A firm that rents field machinery to farms and contractors needs a battery-powered multirotor drone that sprays crops where a tractor can't go: wet ground, slopes and small plots. Its customers get a morning's training. They carry the machine in a pickup among other tools, set it down hard on stubble, lean on it while loading, and return it wet with chemicals. One person must be able to stow it without tools. If one rotor stops, a loaded machine must still come down under control. The firm repairs damage in its own yard, with hand tools and a soldering iron.

The drone must run on the firm's stock of battery packs, two at a time: 22.2 V, 22 Ah, 206 × 91 × 62 mm and 2.55 kg each. It must take standard flat-fan spray tips with a 15 mm flange (ISO 8169).

The maker is a small light-engineering shop. It can't cut fibre composites in-house, and its plastics tools can't unscrew threads.

| Need | Target or limit |
|---|---|
| Yearly volume | 150 |
| Payload | 10 litres (10 kg) |
| Flight on one pair of packs, tank emptying on the way | 18 min |
| Take-off mass, full (flight permit) | 25 kg at most |
| Width over turning rotors | 2.0 m at most |
| Height | 700 mm at most, also stowed |
| Stowed footprint | 900 × 900 mm at most |
| Clearance under the middle, ready to fly | 120 mm at least |
| Spray rate | 2 l/min at least |
| Hard landing, full | 3 times its weight |
| Push on any stowed part | 100 N |
| Weather | rain, and rinsing with a hose |
| Exchange of a broken rotor with its support | 2 h at most |

# The design

**1. Loads that size everything**

The packs weigh 5.1 kg and the liquid 10 kg. My budget for the drone with packs is 14.9 kg, so 24.9 kg full. The parts add up to an estimated 16.3 kg, so I size for 26.3 kg.
- Flight: a rotor of the size chosen below gives an estimated 9.5 kgf (93 N) at most.
- Landing: 26.3 × 9.81 / 4 = 65 N on each of four legs, 194 N at three times the weight.
- Stowing: 100 N on any part of a folded arm, at worst on its nozzle's tip.

**2. Six rotors, because one may stop**

Four large propellers would fit into 2.0 m and hover on less power. But when one stops, the other three can't hold the machine level. With six, the opposite rotor can be throttled back, and four remain, two turning each way: 4 × 9.5 = 38 kgf against 26.3.

The motors stand on a 607 mm radius. Blades reach 279.5 mm from each axis, so neighbouring discs clear by 607 − 559 = 48 mm.

Each motor drives its propeller directly, on two 6 × 15 × 5 bearings. It is rated at 1.2 N·m lasting and 2.4 peak; hover with a full tank needs an estimated 1.16. That margin is thin, so the motor's heating in a full hover must be measured before release, and a stronger motor chosen if it gets too hot.

Blades are glass-filled nylon and fold on steel sleeves. Their pull at full speed is estimated at 1.9 kN, so the root is 24 mm across and 8 mm thick round its hole.

**3. Two crossed triangles instead of a hub**

Six radial tubes would fill the middle, and the legs would need outriggers. I lay two triangles of 28 × 25 mm carbon tube over each other, 35 mm apart in height. Each arm then feeds two tubes. The upper tubes leave 120 − 14 = 106 mm free round the centre, enough for a 144 mm power board. The six crossings carry legs, deck and camera.

Full thrust bends an arm with 93 N × 0.359 m = 33 N·m at its fold. The tube's section modulus is 785 mm³, so even there it would see only 43 MPa. Holes and lead slots weaken the side tubes, whose stress has yet to be worked out. Aluminium tube of the same size would add about 0.6 kg. The tube's supplier cuts and drills it, as the shop can't.

At each crossing an M5 bolt clamps metal only. Sleeves 10 mm across pass through tubes and floor: 5 kN / 55 mm² = 91 MPa. Neither carbon nor laminate carries the preload.

**4. Arms that fold down**

Folded up, a high arm's motor would stand at 555 + 359 = 914 mm, over the height limit. Swung sideways, an arm would be held straight in flight by its latch alone. Folded down by 80°, the widest point is 248 + 367 cos 80° + 78 sin 80° = 389 mm out. Further on, the nozzles would meet under the tank.

The hinge pin lies 17 mm under the tube's axis, so thrust presses the joint's upper faces together. The latch above carries the parked arm: about 2.9 N·m over 40 mm, or 73 N, and three times that in a hard landing. Two disc springs set a drag of about 2 N·m, which lowers an arm gently and keeps it folded.

A 100 N push on a folded arm's nozzle tip, 450 mm from the pin, is stopped about 9 mm from it, which puts 5 kN on pin and stop. The pin is therefore hardened.

**5. Liquid and packs balance each other**

The tank hangs between the legs, with the packs strapped to a step on its back. The liquid's centre lies 38 mm ahead of the middle and the packs' 45 mm behind. Together they shift the balance about 6 mm forward when full and 14 mm back when empty.

The tank is polyethylene, rotationally moulded in one piece; only its two threaded rings are welded on. Its 18 fixings are inserts in blind pockets; only filler and outlet pierce the wall. Slotted tabs and tray allow for the moulding's scatter.

**6. A spray line that can be taken apart**

Liquid runs through a strainer, flow meter and diaphragm pump (5 l/min) to nozzles under the two side and two rear rotors. Four 015 tips give 4 × 0.59 = 2.4 l/min at 3 bar. A sprung diaphragm in each nozzle stops dripping. Two screws free a nozzle from its rod.

**7. Power in a sealed bay**

The packs in series give 44.4 V and 977 Wh. Hover takes an estimated 82 A when full; full throttle takes 270 A, which a 250 A time-lag fuse passes for a while. Each speed controller sits in its motor pod and is cooled by the pod's cover.

Arm leads run unbroken from controller to board, so no plug lies in the wet at the fold. They lie in a loose coil inside the arm that pays out as it folds. Floor and deck are phenolic laminate, which the shop can rout and which insulates. The compass sits 300 mm down a front leg, away from the heavy currents.

**8. Legs for rough landings**

A foot stands 194 mm outside its knee, so a hard landing bends the leg with 194 N × 0.194 m = 38 N·m. An 18 × 1.5 mm tube of 7075-T6 (296 mm³) yields near 148 N·m.

**How it is made, at 150 a year**
- Corners, arm sleeves, pods, leg brackets, tank collars and skid tees: investment cast A356, heat treated, machined only where they fit or fasten to other pieces. Their branching shapes would waste most of a billet.
- Floor, deck, avionics plate and battery tray: routed laminate, no tooling.
- Blades, body walls, nozzle bodies and caps: injection moulded. Threads are chased on the lathe, as the tools can't unscrew from the caps' female ones.
- Canopy: one formed ASA sheet.
- Tank threads: turned polyethylene rings, spin-welded on.
- Pins and bushes: turned. Latches: milled from 7075.
- Legs, skids, spray rods and saddles: sawn from tube or extrusion. Tube clamps and pod covers: laser cut.
- Most seals and pads: cut from sheet.
- Bought: motors, controllers, pump, flow meter, radar, camera, radios, fittings, carbon tube.

**Order of assembly**
1. Fit grommets, battery socket and power board to the floor.
2. Glue and screw the upper triangle together, put the foam seals over its tubes, clamp it to the floor, and add walls and deck.
3. Pass the six crossing bolts through, and add the lower triangle from below.
4. Hang legs and skids, then the finished tank, and connect hoses.
5. Draw each arm's leads into the bay, pin the arm, set its drag, fit the latch.
6. Fit avionics, canopy, propellers and packs.

**Service**
- Blades come off with one screw each.
- For an arm, remove canopy and avionics plate, unsolder the lead plugs, pull off any spray hose, undo the hinge and draw the leads out. Nothing bonded is opened.

**Check against the brief**
The model still lacks two changes that this list asks for before release: its parts aren't lightened yet, and its side tubes can't yet be exchanged in the yard.
- 150 a year: to be tested on the first batch.
- 10 litres: missed under the flight permit, which stops at 8.7 litres (see 25 kg). Thrust is ample, 57 kgf against 26.3; the tank's volume is to be tested.
- 18 min: to be tested. At the budgeted mass, 2.6 kW × 0.3 h = 780 Wh of 977; the estimated mass takes about a tenth more.
- 25 kg: missed by an estimated 1.3 kg, to which the battery leads still add. Until weight is saved, the tank may be filled to 8.7 litres at the very most. Before release, the drone must lose 1.3 kg and the weight of those leads. Castings, tank and laminate plates weigh an estimated 4 kg and are mostly 2 to 3 mm thick, so they can't give a third of it alone: legs, skids and bought units must be lightened too, and whether all that is enough has to be worked out against their loads, as thinner castings stand less in a hard landing.
- 2.0 m: met, 1.77 m.
- 700 mm: met, 616 mm ready to fly and 614 mm stowed.
- 900 × 900 mm: met, about 780 × 720 mm, standing on its skids with the blades folded back.
- Stowing by one person: met; latches work by thumb, and lifting an arm takes about 14 N at its pod, and without packs the drone weighs an estimated 11.2 kg.
- 120 mm clearance: met, 136 mm under the flow meter.
- 2 l/min: to be tested. The tips pass 2.4 at 3 bar, but the pump's flow at that pressure must be measured. Across the flight the nozzles stand 301, 602 and 301 mm apart, so evenness is to be tested.
- Hard landing: to be tested. The legs hold; brackets, tees and frame need a drop test.
- 100 N push: to be tested. On a nozzle's tip it bends the rod at its hose slot with 100 N × 0.22 m = 22 N·m; on about 72 mm³ that is 300 MPa, above the yield of 6061-T6, so the rods are of 7075-T6 like the legs, which yields near 500 MPa. At the pod's cover the push gives 100 N × 0.28 m = 28 N·m. On two 8 mm spacers it would pull each of the rod's M4 screws with 28 N·m / (2 × 4 mm) = 3.5 kN, near its yield. The rod's 33 mm flange therefore lies flat on the cover, which leaves about 28 N·m / 29 mm = 1 kN on a screw. The flange, 4 mm thick, then sees 1.7 kN × 8 mm / 75 mm³ = 180 MPa and the cover 0.53 kN × 25.5 mm / 67 mm³ = 200 MPa, both under the 276 MPa at which 6061-T6 yields; the cover's M3 screws take 0.3 kN each at most. The folds' stops see about 105 MPa, where cast A356-T6 yields near 165; their fork ears, the blades and the arm tubes' clamps, which a sideways push on a nozzle's tip twists with 29 N·m, are to be tested.
- Rain and rinsing: to be tested, as is what the sprayed chemicals do to hoses, seals and paint.
- One rotor stopped: to be tested. Thrust suffices, but four motors then need about 1.16 × 6 / 4 = 1.7 N·m each, above their lasting rating, so the machine must land at once. The two beside the dead rotor turn one way and the two beyond it the other, so they can't steer tilt and heading apart: the flight controller must be set to keep the machine level and let its heading drift. Whether a pilot can still steer it down like that is part of the test.
- Exchange in 2 h: to be tested. Soldering the plugs is the price of unbroken leads.
- Packs and tips: met, both fit. Two packs take 2 × 91 + 2 = 184 mm of the tray's 190 and 206 of its 208; a tip's 15 mm flange lies in a 15.6 mm recess.
- Leaning on it while loading: not shown. A push down on an open arm's pod loads the latch 359 / 40 = 9 times as much, so latch, catch pin and canopy must be worked out for a person's weight.
- Repair in the yard: open. Blades, nozzles and arms need only hand tools and a soldering iron, and legs and skids also a hot-air gun, as their retaining compound lets go when heated. But side tubes are glued into their corners, and a way to exchange them there must be found.
- A morning's training: to be tried with customers.

design.py (build123d, millimetres) builds the pieces and their assembly, and ends with product, the parts list, where each made piece names the folder of its shop programs. Its other words: bodies: what moves as one, the first standing still; joins: how the copies of a body hold; joints: a tree, each at 0 in the pose drawn; stops: copies that meet at the end of a range; springs: their two ends; cables: drawn only; order: each copy with the way it comes from, and how far; show: about six seconds of the product at work; carries: the load of its use; yearly: how many are made in a year; spec: the ratings, loads, sizes and flows of such a product; drives: what moves each axis; tools: tool points with their payload; balances: it walks, flies, swims or balances. Part 1 of 4:

FILE: design.py
"""Crop sprayer, 10 litres: six rotors on two crossed triangles of carbon tube, four nozzles."""

import functools
import math

from build123d import *


# Star frame. Arm 0 points along +x and the others follow every 60 degrees, low and high in turn.
# In front view the two front arms stand exactly before the two rear ones, which carry nozzles like the side arms.
ARMS, SPRAY_ARMS = 6, 4
LOW_Z, HIGH_Z = 520, 555  # tube axes of the two triangles
CORNER_R = 240  # where the sides of a triangle meet
SIDE_R = CORNER_R / 2
CROSS_R = SIDE_R / math.cos(math.radians(30))  # where an upper side crosses a lower one
CROSS_Y = CROSS_R / 2
TUBE_D, TUBE_BORE = 28, 25
SIDE_L = 356
SIDE_SLOT, EDGING_T, EDGING_LIP = (28, 16), 0.8, 1.5  # way in for the leads
DRAIN_D, DRAIN_Y = 4, 40  # two holes in each side tube's underside; those of the upper tubes lie inside the bay
# The crossing bolts (5 N m, 5 kN) clamp metal only: bush, saddles and sleeves stand on each other, and floor and deck lie clear of the saddles in sealant
PLATE_T, PLATE_FREE = 2, 0.1
CRUSH_D, CRUSH_L, CRUSH_ROOM, CRUSH_HOLE = 10, TUBE_D + 2 * (PLATE_T + PLATE_FREE), 10.4, 10.6
DECK_BUSH = (14, 1)  # its flange
M3_CLEAR, M4_CLEAR, M4_WIDE, M5_CLEAR, LOCK_HOLE, TEE_LOCK_HOLE = 3.4, 4.5, 5, 5.5, 3.2, 4.3
COARSE = {3: 0.5, 4: 0.7, 5: 0.8, 6: 1}  # pitches, ISO 261
CAST_BLEND, TEE_BLEND = 0.6, 1.5
STOCK, LEAD_IN = 0.5, 0.5  # left on castings where they are machined; chamfer at the mouth of a bore

# Corner, from the point where the sides meet
BRANCH_D, BRANCH_L, BRANCH_ANGLE = 33, 58, 150
BRANCH_SEAT, BRANCH_SEAT_FROM, BRANCH_ROOM = 28.4, 29.5, 23
BRANCH_BOLT, BRANCH_BOSS_D, BRANCH_BOSS_TOP, BRANCH_BOSS_FOOT = 51, 10, 17, 23.5
NOSE_D, NOSE_BORE, NOSE_FROM, FACE_X = 34, 24.4, -14, 8
WEB_X, WEB_SCREW_X, WEB_TOP, WEB_FOOT = -50, -42, 5, 8
PORT_AT, PORT_BOSS = (49, 3.5), (7, 18)  # a screw shuts the port through which each tube's seat is filled with adhesive: place along the branch and height; its boss and that one's top
BULKHEAD_X = (-4 - PLATE_T, -4)  # a split grommet in it grips the arm's leads and shuts the frame; it is put in and taken out through the open fold

# Fold and latch, from the middle of the joint's face
FOLD_R = CORNER_R + FACE_X
FOLD_RANGE = 80  # further on, the four nozzles would meet under the tank
HINGE_Z, KNUCKLE_R, KNUCKLE_ROOM = -17, 6.5, 7.1
TONGUE_W, FORK_CAST, FORK_FLANKS, FORK_W, HEEL_R = 14, 15, (-9, 8), 27, 10.5  # heel, pin and bushes bear 100 N at the pod of a folded arm
FACE_FOOT, FACE_RELIEF = -9, 0.6  # only the upper corner bears on the sleeve, and the faces stand back near the hinge
FACE_GAP = 0.2  # the arm hangs in its latch as drawn; thrust lifts it until this gap shuts, and it is the hook's margin
FOLD_SHUT = -round(math.degrees(FACE_GAP / (NOSE_D / 2 - HINGE_Z)), 2)
BUSH_D, BUSH_L, BUSH_FLANGE, BUSH_T = 8, 8, 12, 1
EAR_W, PIN_PLAY, PIN_END, PIN_UNDER, PIN_RELIEF = 20, 0.4, 3, 0.03, 0.15
# The hinge's nut draws the pin's shoulder against a shim, and so both bush flanges against shim and fork. It is set to a drag of 2 N m, which lowers the arm gently and keeps it folded
HINGE_D, HINGE_SHOULDER, HINGE_SHANK, HINGE_L, HINGE_FLATS, HINGE_RELIEF = 6, (8, 8.5), 21.5, 31.5, (6, 3), 0.9
HINGE_SHIM, DISC, DISC_CONE, DISC_SET, DISCS = (12, 6, 0.5), (12.5, 6.2, 0.7), 0.3, 0.22, 2  # DIN 988; two nested discs DIN 2093 A 12.5 give 1300 N
LATCH_PIN = dict(d=4, grip=EAR_W, head=(7, 1.5), groove=(3.2, 0.7), clip=(7, 0.6))  # DIN 6799 3.2
SLEEVE_L, SLEEVE_BORE, SLEEVE_ROOM, SLEEVE_FLOOR, SLEEVE_COLLAR = 52, 28.1, 23, 8, 12
SLEEVE_PINCH, SLEEVE_LUG, SLEEVE_LOCK_X = (44, -18.8), (12, 12, 22.5), 34
LINER_BORE, LINER_L, LINER_SQUEEZE = 20, 5, 0.4  # a rubber ring in the sleeve's mouth keeps the leads off its edge
LOCK_BOSS_D, LOCK_BOSS_TOP = 8, 17.5
SLIT_W, SLIT_SAW_D, SLEEVE_SAW = 1.5, 40, (32, -31)  # where the saw's centre stops
CATCH, PIVOT = (-4.5, 23), (20, 22)
LATCH_W, LATCH_GAP, CATCH_GAP, EAR_R, SPINE_Z = 10, 10.4, 11.4, 4, 18
LATCH_TOP, LATCH_UNDER, LATCH_KNOB, LATCH_KNOB_R, LATCH_OPEN = 29, 25, (65, 26), 3.5, 10.7
HOOK_FACE, HOOK_TIP, HOOK_THROAT = CATCH[0] - LATCH_PIN["d"] / 2 - 0.02, 21.2, 25.4
LATCH_SPRING_X, LATCH_SPRING_Z, LATCH_SPRING_SEAT = 34, (16, 27), 7.5
LATCH_SPRING = dict(wire=0.9, outer=7, active_coils=5, free_length=14.5, fitted_length=LATCH_SPRING_Z[1] - LATCH_SPRING_Z[0])  # 5.5 to 10 N at the knob

# Motor pod, from the motor's axis at the height of the tube's
MOTOR_R = 607
POD_D, POD_ROOM, POD_FOOT, POD_TOP, POD_CEILING, POD_PAD_D, POD_SEAT = 70, 65, -11.5, 11.5, 8.5, 56, 12
POD_CLAMP_D, POD_CLAMP_X, POD_FLOOR_X, POD_WAY = 32.5, (-89, -38), -45, 20
POD_NOSE = (42, 28, 8)  # reach, width, top
POD_PINCH, POD_LUG, POD_SAW, POD_LOCK_X = (-79, 18.8), (14, 46, 12), (-72, 31), -52
LAMP_D, LAMP_Z, LAMP_SEAL = 8, -2, 0.15  # bedded in sealant
COVER_D, COVER_T, COVER_SCREW_R, COVER_BOSS_D, COVER_SINK, COVER_THREAD = 68, 4, 29, 7.5, 6.72, 7
COVER_DRAIN = (-27, 3.4)  # place and size
MOTOR_SCREW_R, LEAD_X, LEAD_HOLE = 15, -21, 11
ESC, ESC_PAD, ESC_PAD_HOLE = (44, 32, 13), 1, 5  # the tips of the rod's screws end in the pad's holes
ARM_FROM, ARM_TO = FOLD_R + SLEEVE_FLOOR, MOTOR_R + POD_FLOOR_X
LEAD_D, SIGNAL_D, LEAD_PITCH, LEAD_GRIP, LEAD_GRIP_AT, LANE = 4.4, 3, 4.6, 5, ARM_TO - 20, 7.8  # the leads pass the crush sleeves a LANE aside
SLACK_R, SLACK_PITCH, SLACK_TURNS, SLACK_SPREAD, SLACK_FROM = 9, 64, 3, 40, FOLD_R + 54  # in the arm they lie in a loose coil, which can pay out 68 where the fold takes 28
CLIP_R, CLIP_W, CLIP_D, CLIP_EYE_Z, CLIP_EYE_D = 402, 6, 33, -24, 12

# Motor: stator 60 x 15 with 24 slots, 28 magnets, two 696 bearings
BELL_D, BELL_BORE, BELL_FOOT, BELL_KNEE, BELL_TOP, BELL_TOP_D = 66, 63.6, 12.8, 33, 39.5, 61
STATOR_D, STATOR_Z, SLOTS, MAGNETS, MAGNET_BORE = 60, (18.5, 33.5), 24, 28, 60.6
FOOT_TOP, STEM_D, STEM_TOP, SHAFT_D = 16.6, 21, 33, 6
BEARING, BEARING_Z = (6, 15, 5), (14, 28)
PROP_SEAT, PROP_SEAT_D, PROP_SEAT_UNDER, PILOT_H = 40, 28, 34, 4

# Propeller, 22 x 7 inch
HUB_W, HUB_T, HUB_TOP_T, BLADE_PIVOT = 17, 8, 2, 23.5
HUB_SCREW_X, HUB_SINK = 9.5, (8, 3.5)
ROOT_D, ROOT_T, ROOT_WEB, ROOT_BOSS = 24, 8, 6.3, 14
BLADE_WASHER, WAVE_T, WAVE_GAP = (16, 8.4, 0.5), 0.5, 0.85  # the curved washer of DIN 137 form A presses over the whole scatter of the stack
PIVOT_D, PIVOT_SINK, PIVOT_FLANGE, M4_SINK = 8, 2, (16, 1.5), 9  # a sleeve that is screwed home; the wave washer under its flange sets the blade's friction
PIVOT_L = PIVOT_SINK + 2 * BLADE_WASHER[2] + ROOT_T + HUB_TOP_T + WAVE_GAP
BLADE_Z = PROP_SEAT + HUB_T + BLADE_WASHER[2] + ROOT_T / 2
# From the pivot: chord, pitch angle, thickness, the leading edge's y and z. The sections rise so that their pull takes the lift's moment off the neck
BLADE = [(5, 20, 0, 6, 10, 0), (13, 24, 1, 6.1, 11.5, 0.1), (24, 30, 9, 5.9, 13, 1.6), (40, 42, 15.5, 4.7, 16, 3.5), (60, 50, 14.5, 4, 18, 4.2),
         (85, 49, 13.5, 3.6, 17.5, 4.3), (115, 45, 11.5, 3.2, 16, 4.2), (145, 41, 9.8, 2.8, 14.5, 4), (175, 36, 8.3, 2.5, 12.5, 3.8),
         (205, 30, 7.2, 2.1, 10.5, 3.4), (230, 25, 6.5, 1.8, 8.5, 3), (246, 20, 6, 1.6, 6.5, 2.7), (256, 13, 6, 1.4, 3, 2.3)]
BLADE_EDGE, BLADE_CAMBER = 0.7, 0.03
BLADE_FOLD = (-132, 144)  # back to the hub, forward to the other blade
PROP_ANGLE = (90, 103, 77, 98, 103, 77)

# Spray rod, from its axis at the height of the arm's
ROD_R, ROD_D, ROD_BORE, ROD_Z = 602, 14, 12, (-27, -210)
ROD_SLOT = (-77.5, 16, 7)  # middle, length, width
ROD_SCREW_Y = 12.5
ROD_FLANGE_D, ROD_FLANGE_T, ROD_SOCKET_D, ROD_SOCKET_END, ROD_SEAT = 33, 4, 17, -66, 14.3
ROD_FLANGE_Z = POD_FOOT - COVER_T  # it lies flat on the pod's cover, so that a push on the nozzle has little leverage on its screws
HOSE_D, HOSE_BORE, FEED_D, FEED_BORE, FEED_BEND = 6, 4, 8, 5.5, 24
COUPLING_AT, COUPLING_SLOPE, COUPLING_D, COUPLING_L = (572, -59.5), 37, 10, 28
# Nozzle, from the axis of its valve
VALVE_Z, NOZZLE_TOP, NOZZLE_NECK = -235, 45, 12.5
# The barb is clamped into its hose in the open, and then plugs into the nozzle on an O-ring; the rod's end holds its flange down
BARB_FLANGE, BARB_PLAY, BARB_STOP, BARB_END, BARB_TOOTH, BARB_BORE = (13.6, 1.5), 0.3, (6, 4), 15, (4.8, 11), 2.5
BARB_SEAT, BARB_STEM, BARB_GROOVE, BARB_SEAL = (7.5, 9), (7.4, 8), (5.1, 2, -6), (5, 1.5)  # the groove's root, width and lower flank squeeze the ring by a fifth
NOZZLE_FLOOR = ROD_Z[1] - VALVE_Z - BARB_PLAY - BARB_FLANGE[1]
NOZZLE_SEAT, NOZZLE_SCREW_Z, NOZZLE_BOSS_D, NOZZLE_SCREW_HOLE, NOZZLE_PILOT = 14.3, 41, 5, 2.4, 1.7  # two screws hold the nozzle on its rod and clock it
NOZZLE_RINGS, EAR_CLAMP, EAR_CLAMP_Z = ((18.6, -20.6, -22.6), (20, -27, -29.6)), (7, 5.8, 5), 5.4  # diameter, top and foot; the hose's clamp on the barb
VALVE_THREAD, VALVE_FROM, VALVE_FACE, VALVE_STUB = 26, 13, 20, 16
VALVE_RING_D, VALVE_RING_END, VALVE_DOME_D, VALVE_END, VALVE_ROOM = 32, 24, 18, 38, 13
DIAPHRAGM_T, DIAPHRAGM_SET, PLUNGER_D, PLUNGER_T, PLUNGER_STEM, VALVE_LIFT = 1, 0.8, 12.4, 3, (5, 10.7), 1.5
PLUNGER_X = VALVE_FACE + DIAPHRAGM_SET
VALVE_SPRING = dict(wire=0.8, outer=7.5, active_coils=5, free_length=17, fitted_length=12.2)  # the valve opens at 0.5 bar
TIP_THREAD, TIP_THREAD_Z, TIP_GASKET, TIP_FLANGE, TIP_D, TIP_END = 18, (-33, -43), (1.5, 1.2), (15, 2.2), 12, -59  # ISO 8169 tip
TIP_FLATS = 5.5  # a spanner holds the fan across the flight while the cap is tightened
NOZZLE_CAP_D, NOZZLE_CAP_WIDEST, NOZZLE_CAP_END, NOZZLE_WINGS = 26, -38, -55, 40
NOZZLE_CAP_BORE, NOZZLE_CAP_GATE = 13, 2  # the cap is filled through a disc in its bore, under the tip's seat, which is drilled out
NOZZLE_PITCH, NOZZLE_RELIEF, RELIEF_DEEPER = 1.5, 2, 0.2  # of both caps' threads
NOZZLE_BOSS_TOP = ROD_SOCKET_D / 2 + 0.3
TIP_FACE = TIP_THREAD_Z[1] - TIP_GASKET[1]
TIP_SEAT = TIP_FACE - TIP_FLANGE[1]

# Body
FLOOR_Z = HIGH_Z - TUBE_D / 2  # its upper face
SADDLE_W, SADDLE_L, SADDLE_HORN, SEAT_BOND = 18, 14, 7.2, 0.1  # each saddle is bonded to its tube
SADDLE_CROWN = HIGH_Z - LOW_Z - TUBE_D / 2 - CRUSH_L / 2
DECK_Z = HIGH_Z + TUBE_D / 2 + SADDLE_CROWN + PLATE_FREE  # its under face
WALL_PLAN, WALL_T, WALL_BOSS, DRAFT = (137, 84.5, 99), 2.5, (6.6, 9), 0.7  # long face, shoulder, the shoulder's inner end
WALL_SCREW = (117.5, 14)  # from the middle and from the joint of two walls
FLOOR_PLAN = (141, 95.5, 98)
CLAMP_Y, CLAMP_T, CLAMP_W, CLAMP_TOP, CLAMP_SCREW, CLAMP_THREAD = 86.5, 8, 40, 18.5, 17, 8
CLAMP_FOOT = 0.3 - TUBE_D / 2  # clear of the floor, so that the screws squeeze the tube
TUBE_SEAL_T, TUBE_SEAL_SQUEEZE, TUBE_SEAL_MOUTH = 3, 0.5, 8  # foam between wall and clamp shuts each notch
ARM_SEAL_R, LEG_SEAL, CAMERA_SEAL, COMPASS_SEAL, BAY_VENT = 92, (88, 22), (84, 262), (86, 318), (88, 200)  # radius and angle
SEAL_HOLE, SMALL_SEAL_HOLE, SEAL_LIP, SEAL_SQUEEZE, VENT_HOLE, VENT_HEAD = 20, 10, 2, 0.6, 8, (12, 3)
SOCKET_AT, SOCKET, SOCKET_FLANGE, SOCKET_DROP, SOCKET_SCREW = (57, 130), (20, 42), (26, 66, 5), 12, 28  # the battery's socket, whose posts are bolted to the board
POLE_Y, POLE_D, POLE_HOLE, POLE_PAD, PLUG, MAIN_D = 11, 12, 6.4, 18, (26, 44, 20), 10  # plus lies at +y on plug, socket and board; the leads are 4 AWG
POLE_SEAT, POLE_PROUD, POLE_FLANGE, POLE_WASHER = 12.2, 0.5, (16, 1.5), (14, 6.4, 1.5)  # each pole's screw (5 N m, 4 kN) draws a copper bush onto its post through a conical washer of DIN 6796
BOARD_D, BOARD_T, BOARD_SCREW_R, BOARD_SCREWS, STANDOFF_H = 144, 2.4, 64, (70, 190, 310), 8
BOARD_ARM_R, BOARD_ARM_MOUTH, BOARD_ARM_PITCH, BOARD_THROTTLE_R, BOARD_PLUG_R = 57, 69.5, 7.2, 48, 63  # an XT60 socket lies on the board for each arm, outside its throttle plug
XT60 = (8.1, 4)  # the plug's height, and how far its leads run straight
BOARD_ARMS, BOARD_PUMP, BOARD_METER, BOARD_RADAR, BOARD_CAMERA = -20, -3, 14.5, 25, 250  # angles; each arm's from the side that feeds it
BOARD_SIGNALS, BOARD_SUPPLY = (24, 0), (-28, -4)  # plugs to the flight controller
DECK_R, DECK_CORNER, DECK_OPENING = 138, 84, BOARD_D + 8  # the deck covers the walls' corners, and the board comes out through it
BRIDGE, BRIDGE_SCREW, BROACH_HOLE = (76, 180), (30, 82), 4.2  # the plate under the avionics
CANOPY_SHEET, CANOPY_T, CANOPY_FOOT, GASKET_T, GASKET_W = 2, 1.8, 578.5, 4, 7
# Height, and the distance from the middle of the side facets and of the four slanted ones
CANOPY = [(CANOPY_FOOT, 137.5, 137.5), (583, 137, 137), (599, 85, 66), (614, 34, 38)]
CANOPY_RIDGE = 8  # the narrow facet down the crown's point
CANOPY_BEVEL = 0.6
CANOPY_SCREW_R, CANOPY_SCREWS, CANOPY_POST, DIMPLE_D, CANOPY_SEAL = 112, (0, 60, 120, 180, 240, 300), STANDOFF_H, 10, (7, 3.2, 0.5)  # a screw at the middle of each edge holds the rim down in its gasket
CONTROLLER, RADIO, GNSS, AVIONICS_Y, PAD_T = (68, 44, 16), (48, 30, 12), (50, 13), 62, 3
CAMERA, CAMERA_Z, CAMERA_Y, CAMERA_SCREW = (43, 24, 31), 470, -120, (4, 490)
LENS_D, LENS_L, LENS_Z = 12, 3, 477.5
STRAP_T, STRAP_W, STRAP_FOOT = 2, 16, 485

# Landing gear. Each leg leans outward from a crossing
LEGS, LEG_LEAN, LEG_D, LEG_BORE, SKID_BORE = (30, 150, 210, 330), 23, 18, 15, 16
LEG_KNEE_Z = 475  # where a leg's axis meets its crossing bolt's
SKID_Z, SKID_L, SKID_SLEEVE, SKID_SLEEVE_D, SKID_SLEEVE_BORE = 18, 560, 90, 36, 17.4
LEG_RUN = (LEG_KNEE_Z - SKID_Z) / math.cos(math.radians(LEG_LEAN))
FOOT_R = CROSS_R + LEG_RUN * math.sin(math.radians(LEG_LEAN))
SKID_X = FOOT_R * math.cos(math.radians(30))
LEG_TOP, LEG_SHORT = 7, 12  # its ends, beyond the knee and short of the skid's axis
BRACKET_Z, BRACKET_D, BRACKET_T, BRACKET_SOCKET_D, BRACKET_END, BRACKET_BOLT_Z, BRACKET_BOSS, LEG_SEAT = 494, 32, 5, 23, -25, -13, 28, 18.2
BRACKET_WINDOW = (13, 10)
SEAT_NECK, SEAT_BASE, SEAT_L = 18, 7, 24
CLOCK_PIN, CLOCK_R, CLOCK_SUNK, CLOCK_HOLE = (3, 10), 10, 5.5, (3.1, 5)  # a spring pin clocks each bracket on its saddle, which has a hole for either hand
TEE_D, TEE_L, TEE_SOCKET_D, TEE_REACH, TEE_SCREW, TEE_BOSS = 23, 48, 22, 38, (26, 18), 14
TEE_LEAN = math.degrees(math.asin(math.sin(math.radians(LEG_LEAN)) / 2))
TEE_TURN = math.degrees(math.atan(math.tan(math.radians(60)) / math.cos(math.radians(LEG_LEAN))))  # of a tee about its leg
RISER_CLIP_T, RISER_EYE, RISER_LEAD_EYE = 5, (33, 10.5), (16.5, -37, 10)  # the hose's eye (reach, bore) and the leads' (reach, angle, bore)
# The compass sits behind the right front leg, 300 down it from the knee, away from the packs and the power board, and its lead is clipped up the leg's back
COMPASS_LEG, COMPASS_AT, COMPASS, COMPASS_SCREW, COMPASS_LUG = 3, -300, (44, 16, 9), 16, 3.5
CRADLE_FOOT, CRADLE_TOP, TAPPING_PILOT, TAPPING_CLEAR, TAPPING_SINK = 6, 17, 2.3, 3.2, 6.4
LEAD_CLIP, LEAD_CLIP_R, LEAD_CLIP_MOUTH, LEAD_CLIP_AT = (9, 8, 12), 12, 2.4, (-235, -120, -55)  # size, and how far the lead lies from the leg's axis
COLLAR_AT, COLLAR_D, COLLAR_L, COLLAR_PINCH, COLLAR_LUG, COLLAR_SLIT, COLLAR_BOSS = -166, 24, 18, 14, 12, 2, 26
TAB_T, TAB_W, TAB_BAR, TANK_SCREW_R, TANK_SCREW_ASIDE = 4, 14, (40, 15), 166, 14  # two screws, each so far beside the leg that a driver passes it
# The moulded tank scatters by 1 % and grows with heat, so tabs and tray have slots that point at its middle, under large washers
TAB_SLOT, TRAY_SLOT, LARGE_WASHER = (9.5, 5.5), (8.5, 5.5), (12, 4.3, 1.6)

TANK_WALL, TANK_EDGE, TANK_BLEND = 2.6, 6, 2.5
TANK_TOP, TANK_LEDGE, TANK_HALF, TANK_REAR = 372, 314, 165, 168
TANK_SHOULDER, TANK_BELLY = ((123, 372), (153, 316)), ((165, 286), (73, 249))
TANK_CHEEK = ((66, -178), (158, -122))
TANK_BROWS = (((153, -125, 316), (100, -157, 343), (123, -75, 372)), ((100, -157, 343), (66, -178, 343), (80, -122, 372)))
TANK_HAUNCH = ((165, 122), (122, 168))
KEEL = [(38, 208), (67, 212), (72, 258), (54, 298), (30, 318)]  # half of its section
KEEL_NOSE = ((-165, 212), (-255, 255), (-232, 312))
TOWER_Y, TOWER_D, TOWER_TOP, TOWER_UNDERCUT = -195, 136, 360, ((-195, 275), (-263, 343))
NECK_D, NECK_H, NECK_LEAN, NECK_BORE, NECK_PITCH = 100, 42, 5, 80, 3
STRAINER_RIM, STRAINER_SUNK, NECK_LAND, OUTLET_LAND = (2, 1.5), 0.4, 5, 1.5  # a narrow land lets a hand squeeze the gasket
NECK_SEAT, SPIGOT_PILOT = 24, 2  # the threads of neck and outlet are on spin-welded spigots, as the mould gives none
CAP_D, CAP_H, CAP_WALL, CAP_RIBS, CAP_VENT, CAP_THREAD, CAP_RELIEF = 122, 23, 2.5, 24, (24, 10), (-0.5, -15.5), 4.15
VENT_WAYS, VENT_SEAT = (4, 2, 2.8), -1.5  # count, size and radius of the air holes over the vent's umbrella
SUMP_Y, SUMP, OUTLET_D, OUTLET_Z, OUTLET_BORE, OUTLET_PITCH = -70, ((82, 215), (60, 196)), 48, 183, 32, 2
NUT_D, NUT_Z, NUT_STEP_D, NUT_FOOT, NUT_FLUTES, NUT_FLUTE_R, NUT_ROOM = 62, (179, 195), 38, 166, (8, 10), 33.5, (24, 177)
NUT_SLOT, NUT_SEAT, ELBOW_SEAL, ELBOW_HEX = 22, 170, (18, 13.3, 1.5), (18, 7.5)  # the elbow sits between the nut's two lugs
SEAL_T, SEAL_SET, FILLER_SEAL_T, FILLER_SEAL_SET = 2, 1.6, 3, 2
G_QUARTER, G_QUARTER_PITCH = 13.16, 1.337  # G1/4, ISO 228
BAY_FRONT, BAY_FLOOR = -62, 342  # a step for the packs
PUMP_FRONT, PUMP_ROOF = 54, 274  # and one below for the pump
POCKET_X, POCKET_Y, POCKET_R = 125, (60, 106), TANK_SCREW_R - 12  # room for a collar's tab
INSERT_HEAD, INSERT_D, INSERT_PITCH, INSERT_L, INSERT_POCKET = (9, 1.5), 6.5, 1, 8, (5.7, 10.5)  # each cuts its thread in a blind moulded pocket, so that the wall stays unpierced
TRAY, TRAY_T, TRAY_Y, TRAY_SCREW, TRAY_NOTCH, BELT_Y = (190, 208), 3, 45, (80, 80), (30, 3), 52
TRAY_SPACER, PAD_HOLE = LARGE_WASHER, 17  # room for the straps under the tray, and a well in the pad for each of its screws
FUSE, FUSE_Y, FUSE_SCREW, FUSE_THREAD = (68, 28, 22), 140, 25, 6  # under a tongue at the tray's rear
PACK, PACK_GAP, PACK_PAD, BELT = (91, 206, 62), 2, (190, 29, 6), (25, 2)
TRAY_Z = BAY_FLOOR + INSERT_HEAD[1] + TRAY_SPACER[2]
RADAR, RADAR_Y, RADAR_SCREW, RADAR_LUG = (50, 70, 16), 13, 27, 5  # under the keel behind the sump, with nothing below it within 45 degrees
RADAR_TOP = KEEL[0][1] - INSERT_HEAD[1]
PUMP_Z, PUMP_HEAD, PUMP_MOTOR, PUMP_SCREW = 243, (66, 57, 100), (52, 170), (34, (114, 152))
PUMP_PORTS = (((-19, 84, 213), (0, 0, -1)), ((10, 70, 213), (1, 0, -1)), ((-42, 74, 228), (-1, 0, 0)))  # inlet, right and left outlet
METER_AT, METER_OUT, ELBOW_DROP, ELBOW_REACH = (-49, SUMP_Y, 157), ((-66, -57, 173), (-0.7, 0.55, 0.45)), 19.5, 18
ELBOW_Z = NUT_SEAT - ELBOW_SEAL[2]
BRANCH_AT, RISER_CLIP_Z = ((146, 102, 489), (-148, 108.5, 469)), (457, 437)
BRANCH_TURN, BRANCH_STEM, BRANCH_REACH, BRANCH_PITCH = (40, 140), 25, 14, 11
CHECK_AT, CHECK_L, GRIP, COLLAR_T = (82, 70, 206), 40, 10, 2.5  # a hose goes GRIP deep into a fitting
FEED_D_OUT, FEED_NUT = 15, (17, 13, 6)  # the coupling, and its nut's diameter, length and start

UP = (Align.CENTER, Align.CENTER, Align.MIN)
X, Y, Z, CUT = Vector(1, 0, 0), Vector(0, 1, 0), Vector(0, 0, 1), Mode.SUBTRACT


def polar(r, angle, z=0):
    return Vector(r * math.cos(math.radians(angle)), r * math.sin(math.radians(angle)), z)


def post(start, way, d, length, mode=Mode.ADD):
    """A round boss or hole, from start along way."""
    with Locations(Plane(Vector(start), z_dir=way)):
        Cylinder(d / 2, length, align=UP, mode=mode)


def block(x, y, z, mode=Mode.ADD):
    """A box between three pairs of coordinates."""
    with Locations((sum(x) / 2, sum(y) / 2, sum(z) / 2)):
        Box(abs(x[1] - x[0]), abs(y[1] - y[0]), abs(z[1] - z[0]), mode=mode)


def both(width):
    return -width / 2, width / 2


def outline(points, plane=Plane.XY):
    """A face through corner points on a plane."""
    return Face(Wire.make_polygon([plane.from_local_coords(p) for p in points]))


def turned(points, axis=Axis.Z, mode=Mode.ADD):
    """Revolves corner points (radius, place along the axis) about Z or X."""
    revolve(outline(points, Plane.XZ) if axis == Axis.Z else outline([(x, r) for r, x in points], Plane.XZ), axis, mode=mode)


def socket_bore(mouth, way, d, depth):
    """A flat-bottomed bore with its lead-in."""
    post(mouth, way, d, depth, CUT)
    with Locations(Plane(Vector(mouth), z_dir=way)):
        Cone(d / 2 + LEAD_IN, d / 2, LEAD_IN, align=UP, mode=CUT)


def blind_thread(mouth, way, d, length):
    """A tapped hole, drilled two pitches further."""
    post(mouth, way, d, length, CUT)
    post(mouth, way, d - COARSE[d], length + 2 * COARSE[d], CUT)


def blind_hole(mouth, way, d, depth):
    """It ends in the drill's point."""
    post(mouth, way, d, depth, CUT)
    with Locations(Plane(Vector(mouth) + way * depth, z_dir=way)):
        Cone(d / 2, 0, 0.3 * d, align=UP, mode=CUT)


def inside_edges(part):
    """Where two faces meet in a hollow corner."""
    normals = {}
    for face in part.faces():
        for edge in face.edges():
            normals.setdefault(edge, []).append(face.normal_at(edge @ 0.5))
    return [edge for edge, (a, *b) in normals.items() if b and a.dot(b[0]) < 0.97 and part.is_inside(edge @ 0.5 + (a - b[0]).normalized() * 0.05)]


def minor(d, pitch):
    """The bore of a female thread."""
    return round(d - 1.083 * pitch, 1)


def chased_thread(floor, way, d, length, relief):
    """A female thread that runs out from its floor, with a relief there."""
    post(floor, way, d, length, CUT)
    post(floor, way, d + 2 * RELIEF_DEEPER, relief, CUT)


def ring(d, bore, height):
    with BuildPart() as part:
        Cylinder(d / 2, height, align=UP)
        Cylinder(bore / 2, height, align=UP, mode=CUT)
    return part.part


# ---- Frame corners, folds and latches

def branch(s, side=1, z=0):
    """The point so far along a corner's branch."""
    return polar(s, side * BRANCH_ANGLE, z)


def corner_hollows():
    """The seats of both side tubes, and the way from them through the bulkhead's hole to the fold's face."""
    with BuildPart() as hollows:
        post((NOSE_FROM + 4, 0, 0), X, NOSE_BORE, FACE_X - NOSE_FROM - 4 + STOCK)
        post(branch(3), branch(1), BRANCH_ROOM, BRANCH_SEAT_FROM)
        post(branch(BRANCH_SEAT_FROM), branch(1), BRANCH_SEAT, BRANCH_L - BRANCH_SEAT_FROM + 1)
        block(BULKHEAD_X, both(2 * NOSE_D), both(NOSE_D), CUT)
        post(X * BULKHEAD_X[0], X, SEAL_HOLE, PLATE_T)
        split(bisect_by=Plane.XZ, keep=Keep.BOTTOM)
        mirror(about=Plane.XZ)
    return hollows.part


def port(side=1):
    """The mouth of an adhesive port, and the way out of it."""
    way = polar(1, side * (BRANCH_ANGLE - 90))
    return branch(PORT_AT[0], side, PORT_AT[1]) + way * PORT_BOSS[1], way


def corner_casting(up):
    """The upper (1) or lower (-1) half of a corner: two sockets for the sides, and the fold's face."""
    with BuildPart() as half:
        post((NOSE_FROM, 0, 0), X, NOSE_D, FACE_X - NOSE_FROM + (STOCK if up > 0 else -FACE_RELIEF))
        post(branch(3), branch(1), BRANCH_D, BRANCH_L - 3)
        post(branch(BRANCH_BOLT), Z * up, BRANCH_BOSS_D, BRANCH_BOSS_TOP if up > 0 else BRANCH_BOSS_FOOT)
        fillet(half.edges(Select.NEW), CAST_BLEND)
        extrude(outline([(-20, 0), (WEB_X, 20), (WEB_X, 0)]), WEB_TOP if up > 0 else WEB_FOOT, dir=Z * up)
        if up > 0:  # ears for the catch pin
            x, z = FACE_X + CATCH[0], CATCH[1]
            with BuildSketch(Plane.XZ.offset(-CATCH_GAP / 2)):
                Polygon((x - 9, 12), (x + EAR_R, 12), (x + EAR_R, z), (x - 3.6, z + 1.4), align=None)
                with Locations((x, z)):
                    Circle(EAR_R)
            extrude(amount=CATCH_GAP / 2 - EAR_W / 2)
            with BuildSketch(Plane(port()[0], x_dir=Z, z_dir=port()[1])):
                SlotCenterPoint((-PORT_AT[1], 0), (0, 0), PORT_BOSS[0])
            extrude(amount=TUBE_D / 2 - PORT_BOSS[1])
        else:  # fork, with the flat that stops the fold
            with BuildSketch(Plane.XZ.offset(-FORK_CAST / 2)):
                Polygon((-11, -8), (-11, -12), (FACE_X - 3.6, HINGE_Z - 5.4), (FACE_X - FACE_RELIEF, HINGE_Z), (FACE_X - FACE_RELIEF, -8), align=None)
                with Locations((FACE_X, HINGE_Z)):
                    Circle(KNUCKLE_R)
            extrude(amount=FORK_CAST / 2 - FORK_W / 2)
            block((-6, FACE_X - KNUCKLE_ROOM), (0, FORK_CAST / 2), (HINGE_Z - 0.02, -10))
            block((FACE_X - KNUCKLE_ROOM, 20), (-1, FORK_CAST / 2), (-30, -8), CUT)
        add(corner_hollows(), mode=CUT)
        block((-80, 30), (0, 60), (0, 40 * up), Mode.INTERSECT)
        mirror(about=Plane.XZ)
    return half.part


def make_upper_corner():
    with BuildPart() as half:
        add(corner_casting(1))
        block((FACE_X, FACE_X + 2), both(40), (-1, 30), CUT)
        for at in (branch(BRANCH_BOLT), branch(BRANCH_BOLT, -1), (WEB_SCREW_X, 0, 0)):
            post(at, Z, M4_CLEAR, 30, CUT)
        post((FACE_X + CATCH[0], -15, CATCH[1]), Y, LATCH_PIN["d"], 30, CUT)
        for mouth, way in map(port, (1, -1)):
            post(mouth, -way, 3, 6, CUT)  # M3
    return half.part


def make_lower_corner():
    with BuildPart() as half:
        add(corner_casting(-1))
        block((FACE_X - KNUCKLE_ROOM, 20), FORK_FLANKS, (-30, -5), CUT)
        for at in (branch(BRANCH_BOLT), branch(BRANCH_BOLT, -1), (WEB_SCREW_X, 0, 0)):
            post(at, -Z, 4, 30, CUT)  # M4
        post((FACE_X, 0, HINGE_Z), Y, HINGE_D, FORK_W, CUT)
        socket_bore((FACE_X, -FORK_W / 2, HINGE_Z), Y, HINGE_SHOULDER[0], FORK_W / 2)
    return half.part


def make_side_tube():
    """Along y. The tube's maker cuts, drills and slots it to this drawing; an outer ply of glass keeps the carbon off the aluminium."""
    with BuildPart() as tube:
        post((0, -SIDE_L / 2, 0), Y, TUBE_D, SIDE_L)
        post((0, -SIDE_L / 2, 0), Y, TUBE_BORE, SIDE_L, CUT)
        for side in (1, -1):
            post((0, side * CROSS_Y, -20), Z, CRUSH_D + 0.1, 40, CUT)
            post((0, side * (3 * CROSS_Y - BRANCH_BOLT), -20), Z, M4_CLEAR, 40, CUT)
            post((0, side * DRAIN_Y, 0), -Z, DRAIN_D, 20, CUT)
        with BuildSketch(Plane.YZ):
            SlotOverall(*SIDE_SLOT)
        extrude(amount=-TUBE_D, mode=CUT)
    return tube.part


def make_crush_sleeve():
    return ring(CRUSH_D, M5_CLEAR, CRUSH_L)


def make_arm_tube():
    """Of the same tube, bought cut and drilled for the screws that clock it, which go in wet with sealant."""
    with BuildPart() as tube:
        post((0, 0, 0), X, TUBE_D, ARM_TO - ARM_FROM)
        post((0, 0, 0), X, TUBE_BORE, ARM_TO - ARM_FROM, CUT)
        post((SLEEVE_LOCK_X - SLEEVE_FLOOR, -20, 0), Y, LOCK_HOLE, 40, CUT)
        post((MOTOR_R + POD_LOCK_X - ARM_FROM, 0, 0), Z, LOCK_HOLE, 20, CUT)
    return tube.part


def make_lead_grommet():
    """At the pod's end of the arm it holds the three leads, and keeps spray from the speed controller."""
    with BuildPart() as grommet:
        with BuildSketch():
            Circle(TUBE_BORE / 2 + 0.5)
            SlotCenterToCenter(2 * LEAD_PITCH, LEAD_D, mode=CUT)
        extrude(amount=LEAD_GRIP)
    return grommet.part


def make_fold_liner():
    return ring(SLEEVE_ROOM + LINER_SQUEEZE, LINER_BORE, LINER_L)


def sleeve_casting():
    """The arm's half of the fold: the tongue's heel ends the fold, the spine carries the latch."""
    heel = polar(HEEL_R, 180 + FOLD_RANGE)
    with BuildPart() as sleeve:
        post((-STOCK, 0, 0), X, NOSE_D, SLEEVE_COLLAR + STOCK)
        post((0, 0, 0), X, BRANCH_D, SLEEVE_L)
        block((-1, FACE_RELIEF), both(40), (-20, FACE_FOOT), CUT)
        block((-1, KNUCKLE_ROOM), both(40), (-20, HINGE_Z + KNUCKLE_ROOM), CUT)
        with BuildSketch(Plane.XZ):
            Polygon((0, HINGE_Z), (heel.X, HINGE_Z + heel.Y), (3, HINGE_Z + heel.Y), (19, -15), (19, -10), (FACE_RELIEF, -10), align=None)
            with Locations((0, HINGE_Z)):
                Circle(KNUCKLE_R)
        extrude(amount=TONGUE_W / 2, both=True)
        block((6, LATCH_SPRING_X + 6), both(LATCH_W), (12, SPINE_Z))
        with BuildSketch(Plane.XZ):
            Polygon((PIVOT[0] - 7, 12), (PIVOT[0] + 7, 12), (PIVOT[0] + 3.8, PIVOT[1] + 1), (PIVOT[0] - 3.8, PIVOT[1] + 1), align=None)
            with Locations(PIVOT):
                Circle(EAR_R)
        extrude(amount=EAR_W / 2, both=True)
        with BuildSketch(Plane.XZ):
            with Locations((SLEEVE_PINCH[0], -SLEEVE_LUG[2] / 2 - 5)):
                RectangleRounded(SLEEVE_LUG[0], SLEEVE_LUG[2] - 10, 2)
        extrude(amount=SLEEVE_LUG[1] / 2, both=True)
        post((SLEEVE_LOCK_X, -LOCK_BOSS_TOP, 0), Y, LOCK_BOSS_D, 2 * LOCK_BOSS_TOP)
        fillet([e for e in inside_edges(sleeve.part) if e.bounding_box().min.X > SLEEVE_LOCK_X - LOCK_BOSS_D], CAST_BLEND)
        post((-STOCK, 0, 0), X, SLEEVE_ROOM, SLEEVE_L, CUT)
        post((SLEEVE_FLOOR, 0, 0), X, SLEEVE_BORE - 2 * STOCK, SLEEVE_L, CUT)
    return sleeve.part


def make_sleeve():
    with BuildPart() as sleeve:
        add(sleeve_casting())
        block((-2, FACE_GAP), both(40), (FACE_FOOT - 0.5, 20), CUT)
        socket_bore((SLEEVE_L, 0, 0), -X, SLEEVE_BORE, SLEEVE_L - SLEEVE_FLOOR)
        block((0, SLEEVE_L), both(LATCH_GAP), (SPINE_Z, 30), CUT)
        post((LATCH_SPRING_X, 0, LATCH_SPRING_Z[0]), Z, LATCH_SPRING_SEAT, 5, CUT)
        post((0, -10, HINGE_Z), Y, BUSH_D, 20, CUT)
        post((PIVOT[0], -15, PIVOT[1]), Y, LATCH_PIN["d"], 30, CUT)
        post((SLEEVE_LOCK_X, -20, 0), Y, 3, 40, CUT)  # M3
        post((SLEEVE_PINCH[0], 0, SLEEVE_PINCH[1]), Y, 3, 7, CUT)  # M3
        post((SLEEVE_PINCH[0], 0, SLEEVE_PINCH[1]), -Y, M3_CLEAR, 7, CUT)
        with BuildSketch(Plane.XZ):
            with Locations((SLEEVE_SAW[0] + 30, SLEEVE_SAW[1])):
                SlotCenterToCenter(60, SLIT_SAW_D)
        extrude(amount=SLIT_W / 2, both=True, mode=CUT)
    return sleeve.part


def latch_profile():
    """Hook with its lead-in, a foot that rests on the spine, and the thumb's knob."""
    with BuildSketch(Plane.XZ) as profile:
        Polygon((HOOK_FACE, HOOK_TIP), (HOOK_FACE, HOOK_THROAT), (3, HOOK_THROAT), (9, SPINE_Z), (14, SPINE_Z), (PIVOT[0] + 3, SPINE_Z + 1), (28, LATCH_UNDER),
                (LATCH_KNOB[0], LATCH_UNDER), (LATCH_KNOB[0], LATCH_TOP), (HOOK_FACE - 3.5, LATCH_TOP), (HOOK_FACE - 5.5, 27.5), (HOOK_FACE - 5.5, 26), (HOOK_FACE - 1.5, HOOK_TIP), align=None)
        with Locations(LATCH_KNOB):
            Circle(LATCH_KNOB_R)
        inner = [(HOOK_FACE, HOOK_THROAT), (3, HOOK_THROAT), (28, LATCH_UNDER)]
        fillet([v for v in profile.vertices() if any(math.dist((v.X, v.Y), p) < 0.1 for p in inner) or 55 < v.X < LATCH_KNOB[0]], 1.6)
    return profile.sketch


def make_latch():
    with BuildPart() as latch:
        extrude(latch_profile(), LATCH_W / 2, both=True)
        post((PIVOT[0], -10, PIVOT[1]), Y, LATCH_PIN["d"] + 0.1, 20, CUT)
        post((LATCH_SPRING_X, 0, LATCH_SPRING_Z[1]), -Z, LATCH_SPRING_SEAT, 4, CUT)
    return latch.part


def pin_profile(pin, stock=0):
    """A headed pin along z, with a relief under its head and a groove for its clip; stock is left on the shank for grinding."""
    (head_d, head), (root_d, wide), end = pin["head"], pin["groove"], pin["grip"] + PIN_END
    r, neck, groove = (pin["d"] - PIN_UNDER) / 2 + stock, pin["d"] / 2 - PIN_RELIEF, pin["grip"] + PIN_PLAY
    return [(0, -head), (head_d / 2 - 0.3, -head), (head_d / 2, 0.3 - head), (head_d / 2, 0), (neck, 0), (neck, wide), (r, wide), (r, groove), (root_d / 2, groove),
            (root_d / 2, groove + wide), (r, groove + wide), (r, end - 0.4 - stock), (r - 0.4 - stock, end), (0, end)]


def hinge_pin_profile(stock=0):
    """z = 0 is the shoulder, with a relief under it; stock is left on the shank for grinding."""
    (shoulder_d, shoulder), d = HINGE_SHOULDER, HINGE_D / 2
    big, r = shoulder_d / 2 - 0.025, (HINGE_D - PIN_UNDER) / 2 + stock
    return [(0, -shoulder), (big - 0.4, -shoulder), (big, 0.4 - shoulder), (big, 0), (d - PIN_RELIEF, 0), (d - PIN_RELIEF, HINGE_RELIEF), (r, HINGE_RELIEF), (r, HINGE_SHANK),
            (d, HINGE_SHANK), (d, HINGE_L - 0.6), (d - 0.6, HINGE_L), (0, HINGE_L)]


def make_hinge_pin():
    """A spanner holds it by its flats while the nut is set."""
    with BuildPart() as pin:
        turned(hinge_pin_profile())
        for side in (1, -1):
            block((side * HINGE_FLATS[0] / 2, side * HINGE_SHOULDER[0]), both(20), (-HINGE_SHOULDER[1], HINGE_FLATS[1] - HINGE_SHOULDER[1]), CUT)
    return pin.part


def make_latch_pin():
    with BuildPart() as pin:
        turned(pin_profile(LATCH_PIN))
    return pin.part


def make_spring(spring):
    return ring(spring["outer"], spring["outer"] - 2 * spring["wire"], spring["fitted_length"])


def make_latch_spring():
    return make_spring(LATCH_SPRING)


# ---- Motor pods and propellers

def pod_hollows():
    """The speed controller's room between the cover's bosses, and the tube's socket with the way for the leads."""
    with BuildPart() as room:
        with BuildSketch(Plane.XY.offset(POD_FOOT)) as plan:
            Circle(POD_ROOM / 2)
            with PolarLocations(COVER_SCREW_R + 4, 4, 45):
                SlotCenterToCenter(8, COVER_BOSS_D, mode=CUT)
            fillet(plan.vertices(), 1.5)
        extrude(amount=POD_CEILING - POD_FOOT)
    with BuildPart() as socket:
        post((POD_CLAMP_X[0], 0, 0), X, SLEEVE_BORE - 2 * STOCK, POD_FLOOR_X - POD_CLAMP_X[0])
        with BuildSketch(Plane.YZ.offset(POD_FLOOR_X)):
            SlotOverall(POD_WAY, 15)
        extrude(amount=20)
    return [room.part, socket.part]


def pod_casting():
    """A cup for the speed controller, open below, with the motor's seat on top and the tube's clamp at its side."""
    with BuildPart() as pod:
        with BuildSketch(Plane.XY.offset(POD_FOOT)) as plan:
            Circle(POD_D / 2)
            Polygon((-20, 25), (-46, 9.5), (-46, -9.5), (-20, -25), align=None)
            fillet([v for v in plan.vertices() if -40 < v.X < -20], 12)
        extrude(amount=POD_TOP - POD_FOOT)
        chamfer(pod.edges().group_by(Axis.Z)[-1], 1)
        with BuildSketch(Plane.XY.offset(POD_FOOT)):
            with Locations((POD_NOSE[0] - 10, 0)):
                RectangleRounded(20, POD_NOSE[1], 6)
        extrude(amount=POD_NOSE[2] - POD_FOOT)
        chamfer([e for e in pod.edges().filter_by_position(Axis.Z, POD_NOSE[2] - 0.1, POD_NOSE[2] + 0.1) if e.center().X > POD_D / 2 + 1], 2)
        post((0, 0, POD_TOP), Z, POD_PAD_D, POD_SEAT + STOCK - POD_TOP)
        post((POD_CLAMP_X[0], 0, 0), X, POD_CLAMP_D, POD_CLAMP_X[1] - POD_CLAMP_X[0])
        with BuildSketch():
            with Locations((POD_PINCH[0], 0)):
                RectangleRounded(POD_LUG[0], POD_LUG[1], 3)
        extrude(amount=POD_LUG[2] / 2, both=True)
        post((POD_LOCK_X, 0, 0), Z, LOCK_BOSS_D, LOCK_BOSS_TOP)
        fillet(inside_edges(pod.part), CAST_BLEND)
        add(pod_hollows(), mode=CUT)
    return pod.part


def make_pod():
    with BuildPart() as pod:
        add(pod_casting())
        post((0, 0, POD_SEAT), Z, POD_PAD_D + 2, 2, CUT)
        socket_bore((POD_CLAMP_X[0], 0, 0), X, SLEEVE_BORE, POD_FLOOR_X - POD_CLAMP_X[0])
        for k in range(4):
            post(polar(MOTOR_SCREW_R, 45 + 90 * k), Z, M4_CLEAR, 20, CUT)
            blind_thread(polar(COVER_SCREW_R, 45 + 90 * k, POD_FOOT), Z, 3, COVER_THREAD)
        post((LEAD_X, 0, 0), Z, LEAD_HOLE, 20, CUT)
        post((POD_LOCK_X, 0, 0), Z, 3, 20, CUT)  # M3
        post((POD_ROOM / 2 - 2, 0, LAMP_Z), X, LAMP_D, 20, CUT)
        for side in (1, -1):
            post((POD_PINCH[0], side * POD_PINCH[1], 0), Z, M4_CLEAR, 7, CUT)
            post((POD_PINCH[0], side * POD_PINCH[1], 0), -Z, 4, 7, CUT)  # M4
        with BuildSketch():
            with Locations(*[(POD_SAW[0] - 30, side * POD_SAW[1]) for side in (1, -1)]):
                SlotCenterToCenter(60, SLIT_SAW_D)
        extrude(amount=SLIT_W / 2, both=True, mode=CUT)
    return pod.part


def make_pod_cover():
    """Its upper face lies at z = 0. It carries the speed controller and cools it."""
    with BuildPart() as cover:
        post((0, 0, 0), -Z, COVER_D, COVER_T)
        with Locations(Plane.XY.offset(-COVER_T).rotated((180, 0, 0))):
            with PolarLocations(COVER_SCREW_R, 4, 45):
                CounterSinkHole(M3_CLEAR / 2, COVER_SINK / 2, COVER_T, 90)
        for side in (1, -1):
            post((ROD_R - MOTOR_R, side * ROD_SCREW_Y, 0), -Z, 4, COVER_T, CUT)  # M4
        post((COVER_DRAIN[0], 0, 0), -Z, COVER_DRAIN[1], COVER_T, CUT)
    return cover.part


def make_thermal_pad():
    with BuildPart() as pad:
        with BuildSketch():
            RectangleRounded(*ESC[:2], 4)
            with Locations(*[(ROD_R - MOTOR_R, side * ROD_SCREW_Y) for side in (1, -1)]):
                Circle(ESC_PAD_HOLE / 2, mode=CUT)
        extrude(amount=ESC_PAD)
    return pad.part

def make_lower_hub():
    with BuildPart() as hub:
        with BuildSketch():
            SlotCenterToCenter(2 * BLADE_PIVOT, HUB_W)
        extrude(amount=HUB_T)
        Cylinder(SHAFT_D / 2, HUB_T, align=UP, mode=CUT)
        for side in (1, -1):
            post((side * BLADE_PIVOT, 0, 0), Z, 4, HUB_T, CUT)  # M4
            post((side * BLADE_PIVOT, 0, HUB_T), -Z, PIVOT_D, PIVOT_SINK, CUT)
            with Locations((side * HUB_SCREW_X, 0, HUB_T)):
                CounterBoreHole(M4_CLEAR / 2, HUB_SINK[0] / 2, HUB_SINK[1], HUB_T)
    return hub.part


def make_upper_hub():
    with BuildPart() as hub:
        with BuildSketch():
            SlotCenterToCenter(2 * BLADE_PIVOT, HUB_W)
            with GridLocations(2 * BLADE_PIVOT, 0, 2, 1):
                Circle(PIVOT_D / 2, mode=CUT)
            with GridLocations(2 * HUB_SCREW_X, 0, 2, 1):
                Circle(HUB_SINK[0] / 2, mode=CUT)  # the key reaches the hub screws
        extrude(amount=HUB_TOP_T)
    return hub.part


def pivot_profile():
    """z = 0 is the end that seats in the lower plate."""
    r, flange, top = PIVOT_D / 2 - 0.025, PIVOT_FLANGE[0] / 2, PIVOT_L + PIVOT_FLANGE[1]
    return [(M4_CLEAR / 2, 0), (r - 0.3, 0), (r, 0.3), (r, PIVOT_L), (flange, PIVOT_L), (flange, top - 1), (flange - 1, top), (M4_SINK / 2, top), (M4_CLEAR / 2, top - (M4_SINK - M4_CLEAR) / 2)]


def make_blade_pivot():
    with BuildPart() as pivot:
        turned(pivot_profile())
    return pivot.part


def blade_point(row, along, side=0):
    """On a blade's section, so far along the chord (0 to 1): the back (1), the mean line (0) or the face (-1)."""
    x, chord, pitch, thick, y, z = row
    half = 2.6 * math.sqrt(along) * (1 - along) * (thick - 0.35 * BLADE_EDGE) / 2 + along * BLADE_EDGE / 2
    camber = BLADE_CAMBER * min(pitch / 6, 1) * 4 * along * (1 - along) * chord
    spot = Vector(0, -along * chord, camber + side * half).rotate(Axis.X, pitch)
    return Vector(x, y, z) + spot


def make_left_blade():
    """Turns to the left, seen from above. Blades are weighed and paired to 0.05 g, and each propeller is balanced."""
    steps = (0.03, 0.12, 0.28, 0.5, 0.75, 1)
    sections = []
    for row in BLADE:
        points = [*(blade_point(row, t, 1) for t in steps[::-1]), blade_point(row, 0), *(blade_point(row, t, -1) for t in steps)]
        sections.append(Face(Wire([Edge.make_spline(points, parameters=list(range(len(points)))), Edge.make_line(points[-1], points[0])])))
    with BuildPart() as blade:
        loft(sections)
        r, boss, h, web = ROOT_D / 2, ROOT_BOSS / 2, ROOT_T / 2, ROOT_WEB / 2
        turned([(0, -h), (boss, -h), (boss + 1, -web), (r - 0.2, -web), (r, 0), (r - 0.2, web), (boss + 1, web), (boss, h), (0, h)])
        Cylinder(PIVOT_D / 2 + 0.1, 2 * ROOT_T, mode=CUT)
    return blade.part


def make_right_blade():
    with BuildPart() as blade:
        add(mirror(make_left_blade(), Plane.XZ, mode=Mode.PRIVATE))
    return blade.part


def make_hose_clip():
    """A rubber hanger, stretched over the arm."""
    with BuildPart() as clip:
        with BuildSketch() as face:
            Circle(CLIP_D / 2 + 0.5)
            with Locations((0, CLIP_EYE_Z / 2)):
                SlotCenterToCenter(-CLIP_EYE_Z, CLIP_EYE_D + 0.5, 90)
            fillet([v for v in face.vertices() if CLIP_EYE_Z + 2 < v.Y < -10], 3)
            Circle(TUBE_D / 2 - 0.3, mode=CUT)
            with Locations((0, CLIP_EYE_Z)):
                Circle(HOSE_D / 2 + 0.2, mode=CUT)
        extrude(amount=CLIP_W)
    return clip.part


# ---- Spray rods and nozzles

def rod_socket_profile():
    under, r, seat = ROD_FLANGE_Z - ROD_FLANGE_T, ROD_SOCKET_D / 2, ROD_SEAT / 2
    return [(ROD_BORE / 2, ROD_FLANGE_Z), (ROD_FLANGE_D / 2, ROD_FLANGE_Z), (ROD_FLANGE_D / 2, under), (r, under), (r, ROD_SOCKET_END + 0.4), (r - 0.4, ROD_SOCKET_END),
            (seat + 0.4, ROD_SOCKET_END), (seat, ROD_SOCKET_END + 0.4), (seat, ROD_Z[0]), (ROD_BORE / 2, ROD_Z[0])]


def make_rod_socket():
    with BuildPart() as socket:
        turned(rod_socket_profile())
        for side in (1, -1):
            post((0, side * ROD_SCREW_Y, ROD_FLANGE_Z), -Z, M4_CLEAR, ROD_FLANGE_T, CUT)
    return socket.part


def make_rod():
    with BuildPart() as rod:
        post((0, 0, ROD_Z[1]), Z, ROD_D, ROD_Z[0] - ROD_Z[1])
        post((0, 0, ROD_Z[1]), Z, ROD_BORE, ROD_Z[0] - ROD_Z[1], CUT)
        with BuildSketch(Plane.YZ):
            with Locations((0, ROD_SLOT[0])):
                SlotOverall(ROD_SLOT[1], ROD_SLOT[2], 90)
        extrude(amount=-ROD_D, mode=CUT)
        post((0, -ROD_D, VALVE_Z + NOZZLE_SCREW_Z), Y, NOZZLE_PILOT, 2 * ROD_D, CUT)
    return rod.part


def nozzle_passages():
    """Inlet from the rod, outlet to the tip, and the valve's room round its seat, which joins the two."""
    with BuildPart() as inlet:
        seat_r, seat_z = BARB_SEAT[0] / 2 - 0.25, NOZZLE_FLOOR - BARB_SEAT[1]
        turned([(0, 3.2), (1.9, 3.2), (2.1, seat_z), (seat_r - 0.1, seat_z), (seat_r, NOZZLE_FLOOR), (NOZZLE_SEAT / 2 - 0.03, NOZZLE_FLOOR), (NOZZLE_SEAT / 2 + 0.17, NOZZLE_TOP), (0, NOZZLE_TOP)])
    with BuildPart() as outlet:
        turned([(0, 1.8), (2.2, 1.8), (3.4, TIP_THREAD_Z[0] - 1), (5.4, TIP_THREAD_Z[0] - 2), (5.6, TIP_THREAD_Z[1]), (0, TIP_THREAD_Z[1])])
    with BuildPart() as room:
        turned([(3.3, 3.2), (5.8, 3.2), (6, VALVE_FROM + 2), (9.8, VALVE_FROM + 3), (10, VALVE_FACE), (3, VALVE_FACE)], Axis.X)
        with Locations(Plane((0, 0, 4.6), z_dir=X)):
            Cone(1.05, 1.15, 4, align=UP)
    with BuildPart() as seat:
        turned([(0, 0), (1.4, 0), (1.7, VALVE_FACE), (0, VALVE_FACE)], Axis.X)
    return inlet.part, outlet.part, room.part, seat.part


def nozzle_moulding():
    neck, socket, tip = NOZZLE_NECK / 2, ROD_SOCKET_D / 2 + 0.2, TIP_THREAD / 2
    rings = [p for d, top, foot in NOZZLE_RINGS for p in ((neck, top), (d / 2, top - 0.5), (d / 2, foot + 0.5), (neck, foot))]
    with BuildPart() as body:
        turned([(0, NOZZLE_TOP), (socket, NOZZLE_TOP), (socket, NOZZLE_FLOOR - 2), (neck, NOZZLE_FLOOR - 5), *rings,
                (neck, TIP_THREAD_Z[0] + 1), (tip, TIP_THREAD_Z[0]), (tip, TIP_THREAD_Z[1]), (0, TIP_THREAD_Z[1])])
        post((0, -NOZZLE_BOSS_TOP, NOZZLE_SCREW_Z), Y, NOZZLE_BOSS_D, 2 * NOZZLE_BOSS_TOP)
        turned([(0, 0), (5, 0), (VALVE_STUB / 2, 2), (VALVE_STUB / 2, VALVE_FROM - 1), (VALVE_THREAD / 2, VALVE_FROM), (VALVE_THREAD / 2, VALVE_FACE), (0, VALVE_FACE)], Axis.X)
        for passage in nozzle_passages():
            add(passage, mode=CUT)
    return body.part


def make_nozzle_body():
    with BuildPart() as body:
        add(nozzle_moulding())
        socket_bore(Z * NOZZLE_FLOOR, -Z, *BARB_SEAT)
        blind_hole(Z * NOZZLE_FLOOR, -Z, *BARB_SEAT)
        post((0, -ROD_D, NOZZLE_SCREW_Z), Y, NOZZLE_SCREW_HOLE, 2 * ROD_D, CUT)
    return body.part


def barb_profiles():
    """The tail above the flange and the stem below it, each from its free end; z = 0 is the flange's underside."""
    (tooth_d, tooth), (stop_d, stop), (d, length), (root_d, wide, groove), tail = BARB_TOOTH, BARB_STOP, BARB_STEM, BARB_GROOVE, HOSE_BORE / 2
    return ([(tail - 0.2, BARB_END), (tooth_d / 2, tooth + 0.5), (tooth_d / 2, tooth), (tail, tooth), (tail, stop), (stop_d / 2, stop), (stop_d / 2, BARB_FLANGE[1]), (BARB_FLANGE[0] / 2, BARB_FLANGE[1])],
            [(d / 2 - 0.3, -length), (d / 2, 0.8 - length), (d / 2, groove), (root_d / 2, groove), (root_d / 2, groove + wide), (d / 2, groove + wide), (d / 2, 0), (BARB_FLANGE[0] / 2, 0)])


def make_hose_barb():
    tail, stem = barb_profiles()
    with BuildPart() as barb:
        turned([(BARB_BORE / 2, BARB_END), *tail, *stem[::-1], (BARB_BORE / 2, -BARB_STEM[1])])
    return barb.part


def make_barb_seal():
    with BuildPart() as seal:
        Torus(sum(BARB_SEAL) / 2, BARB_SEAL[1] / 2)
    return seal.part
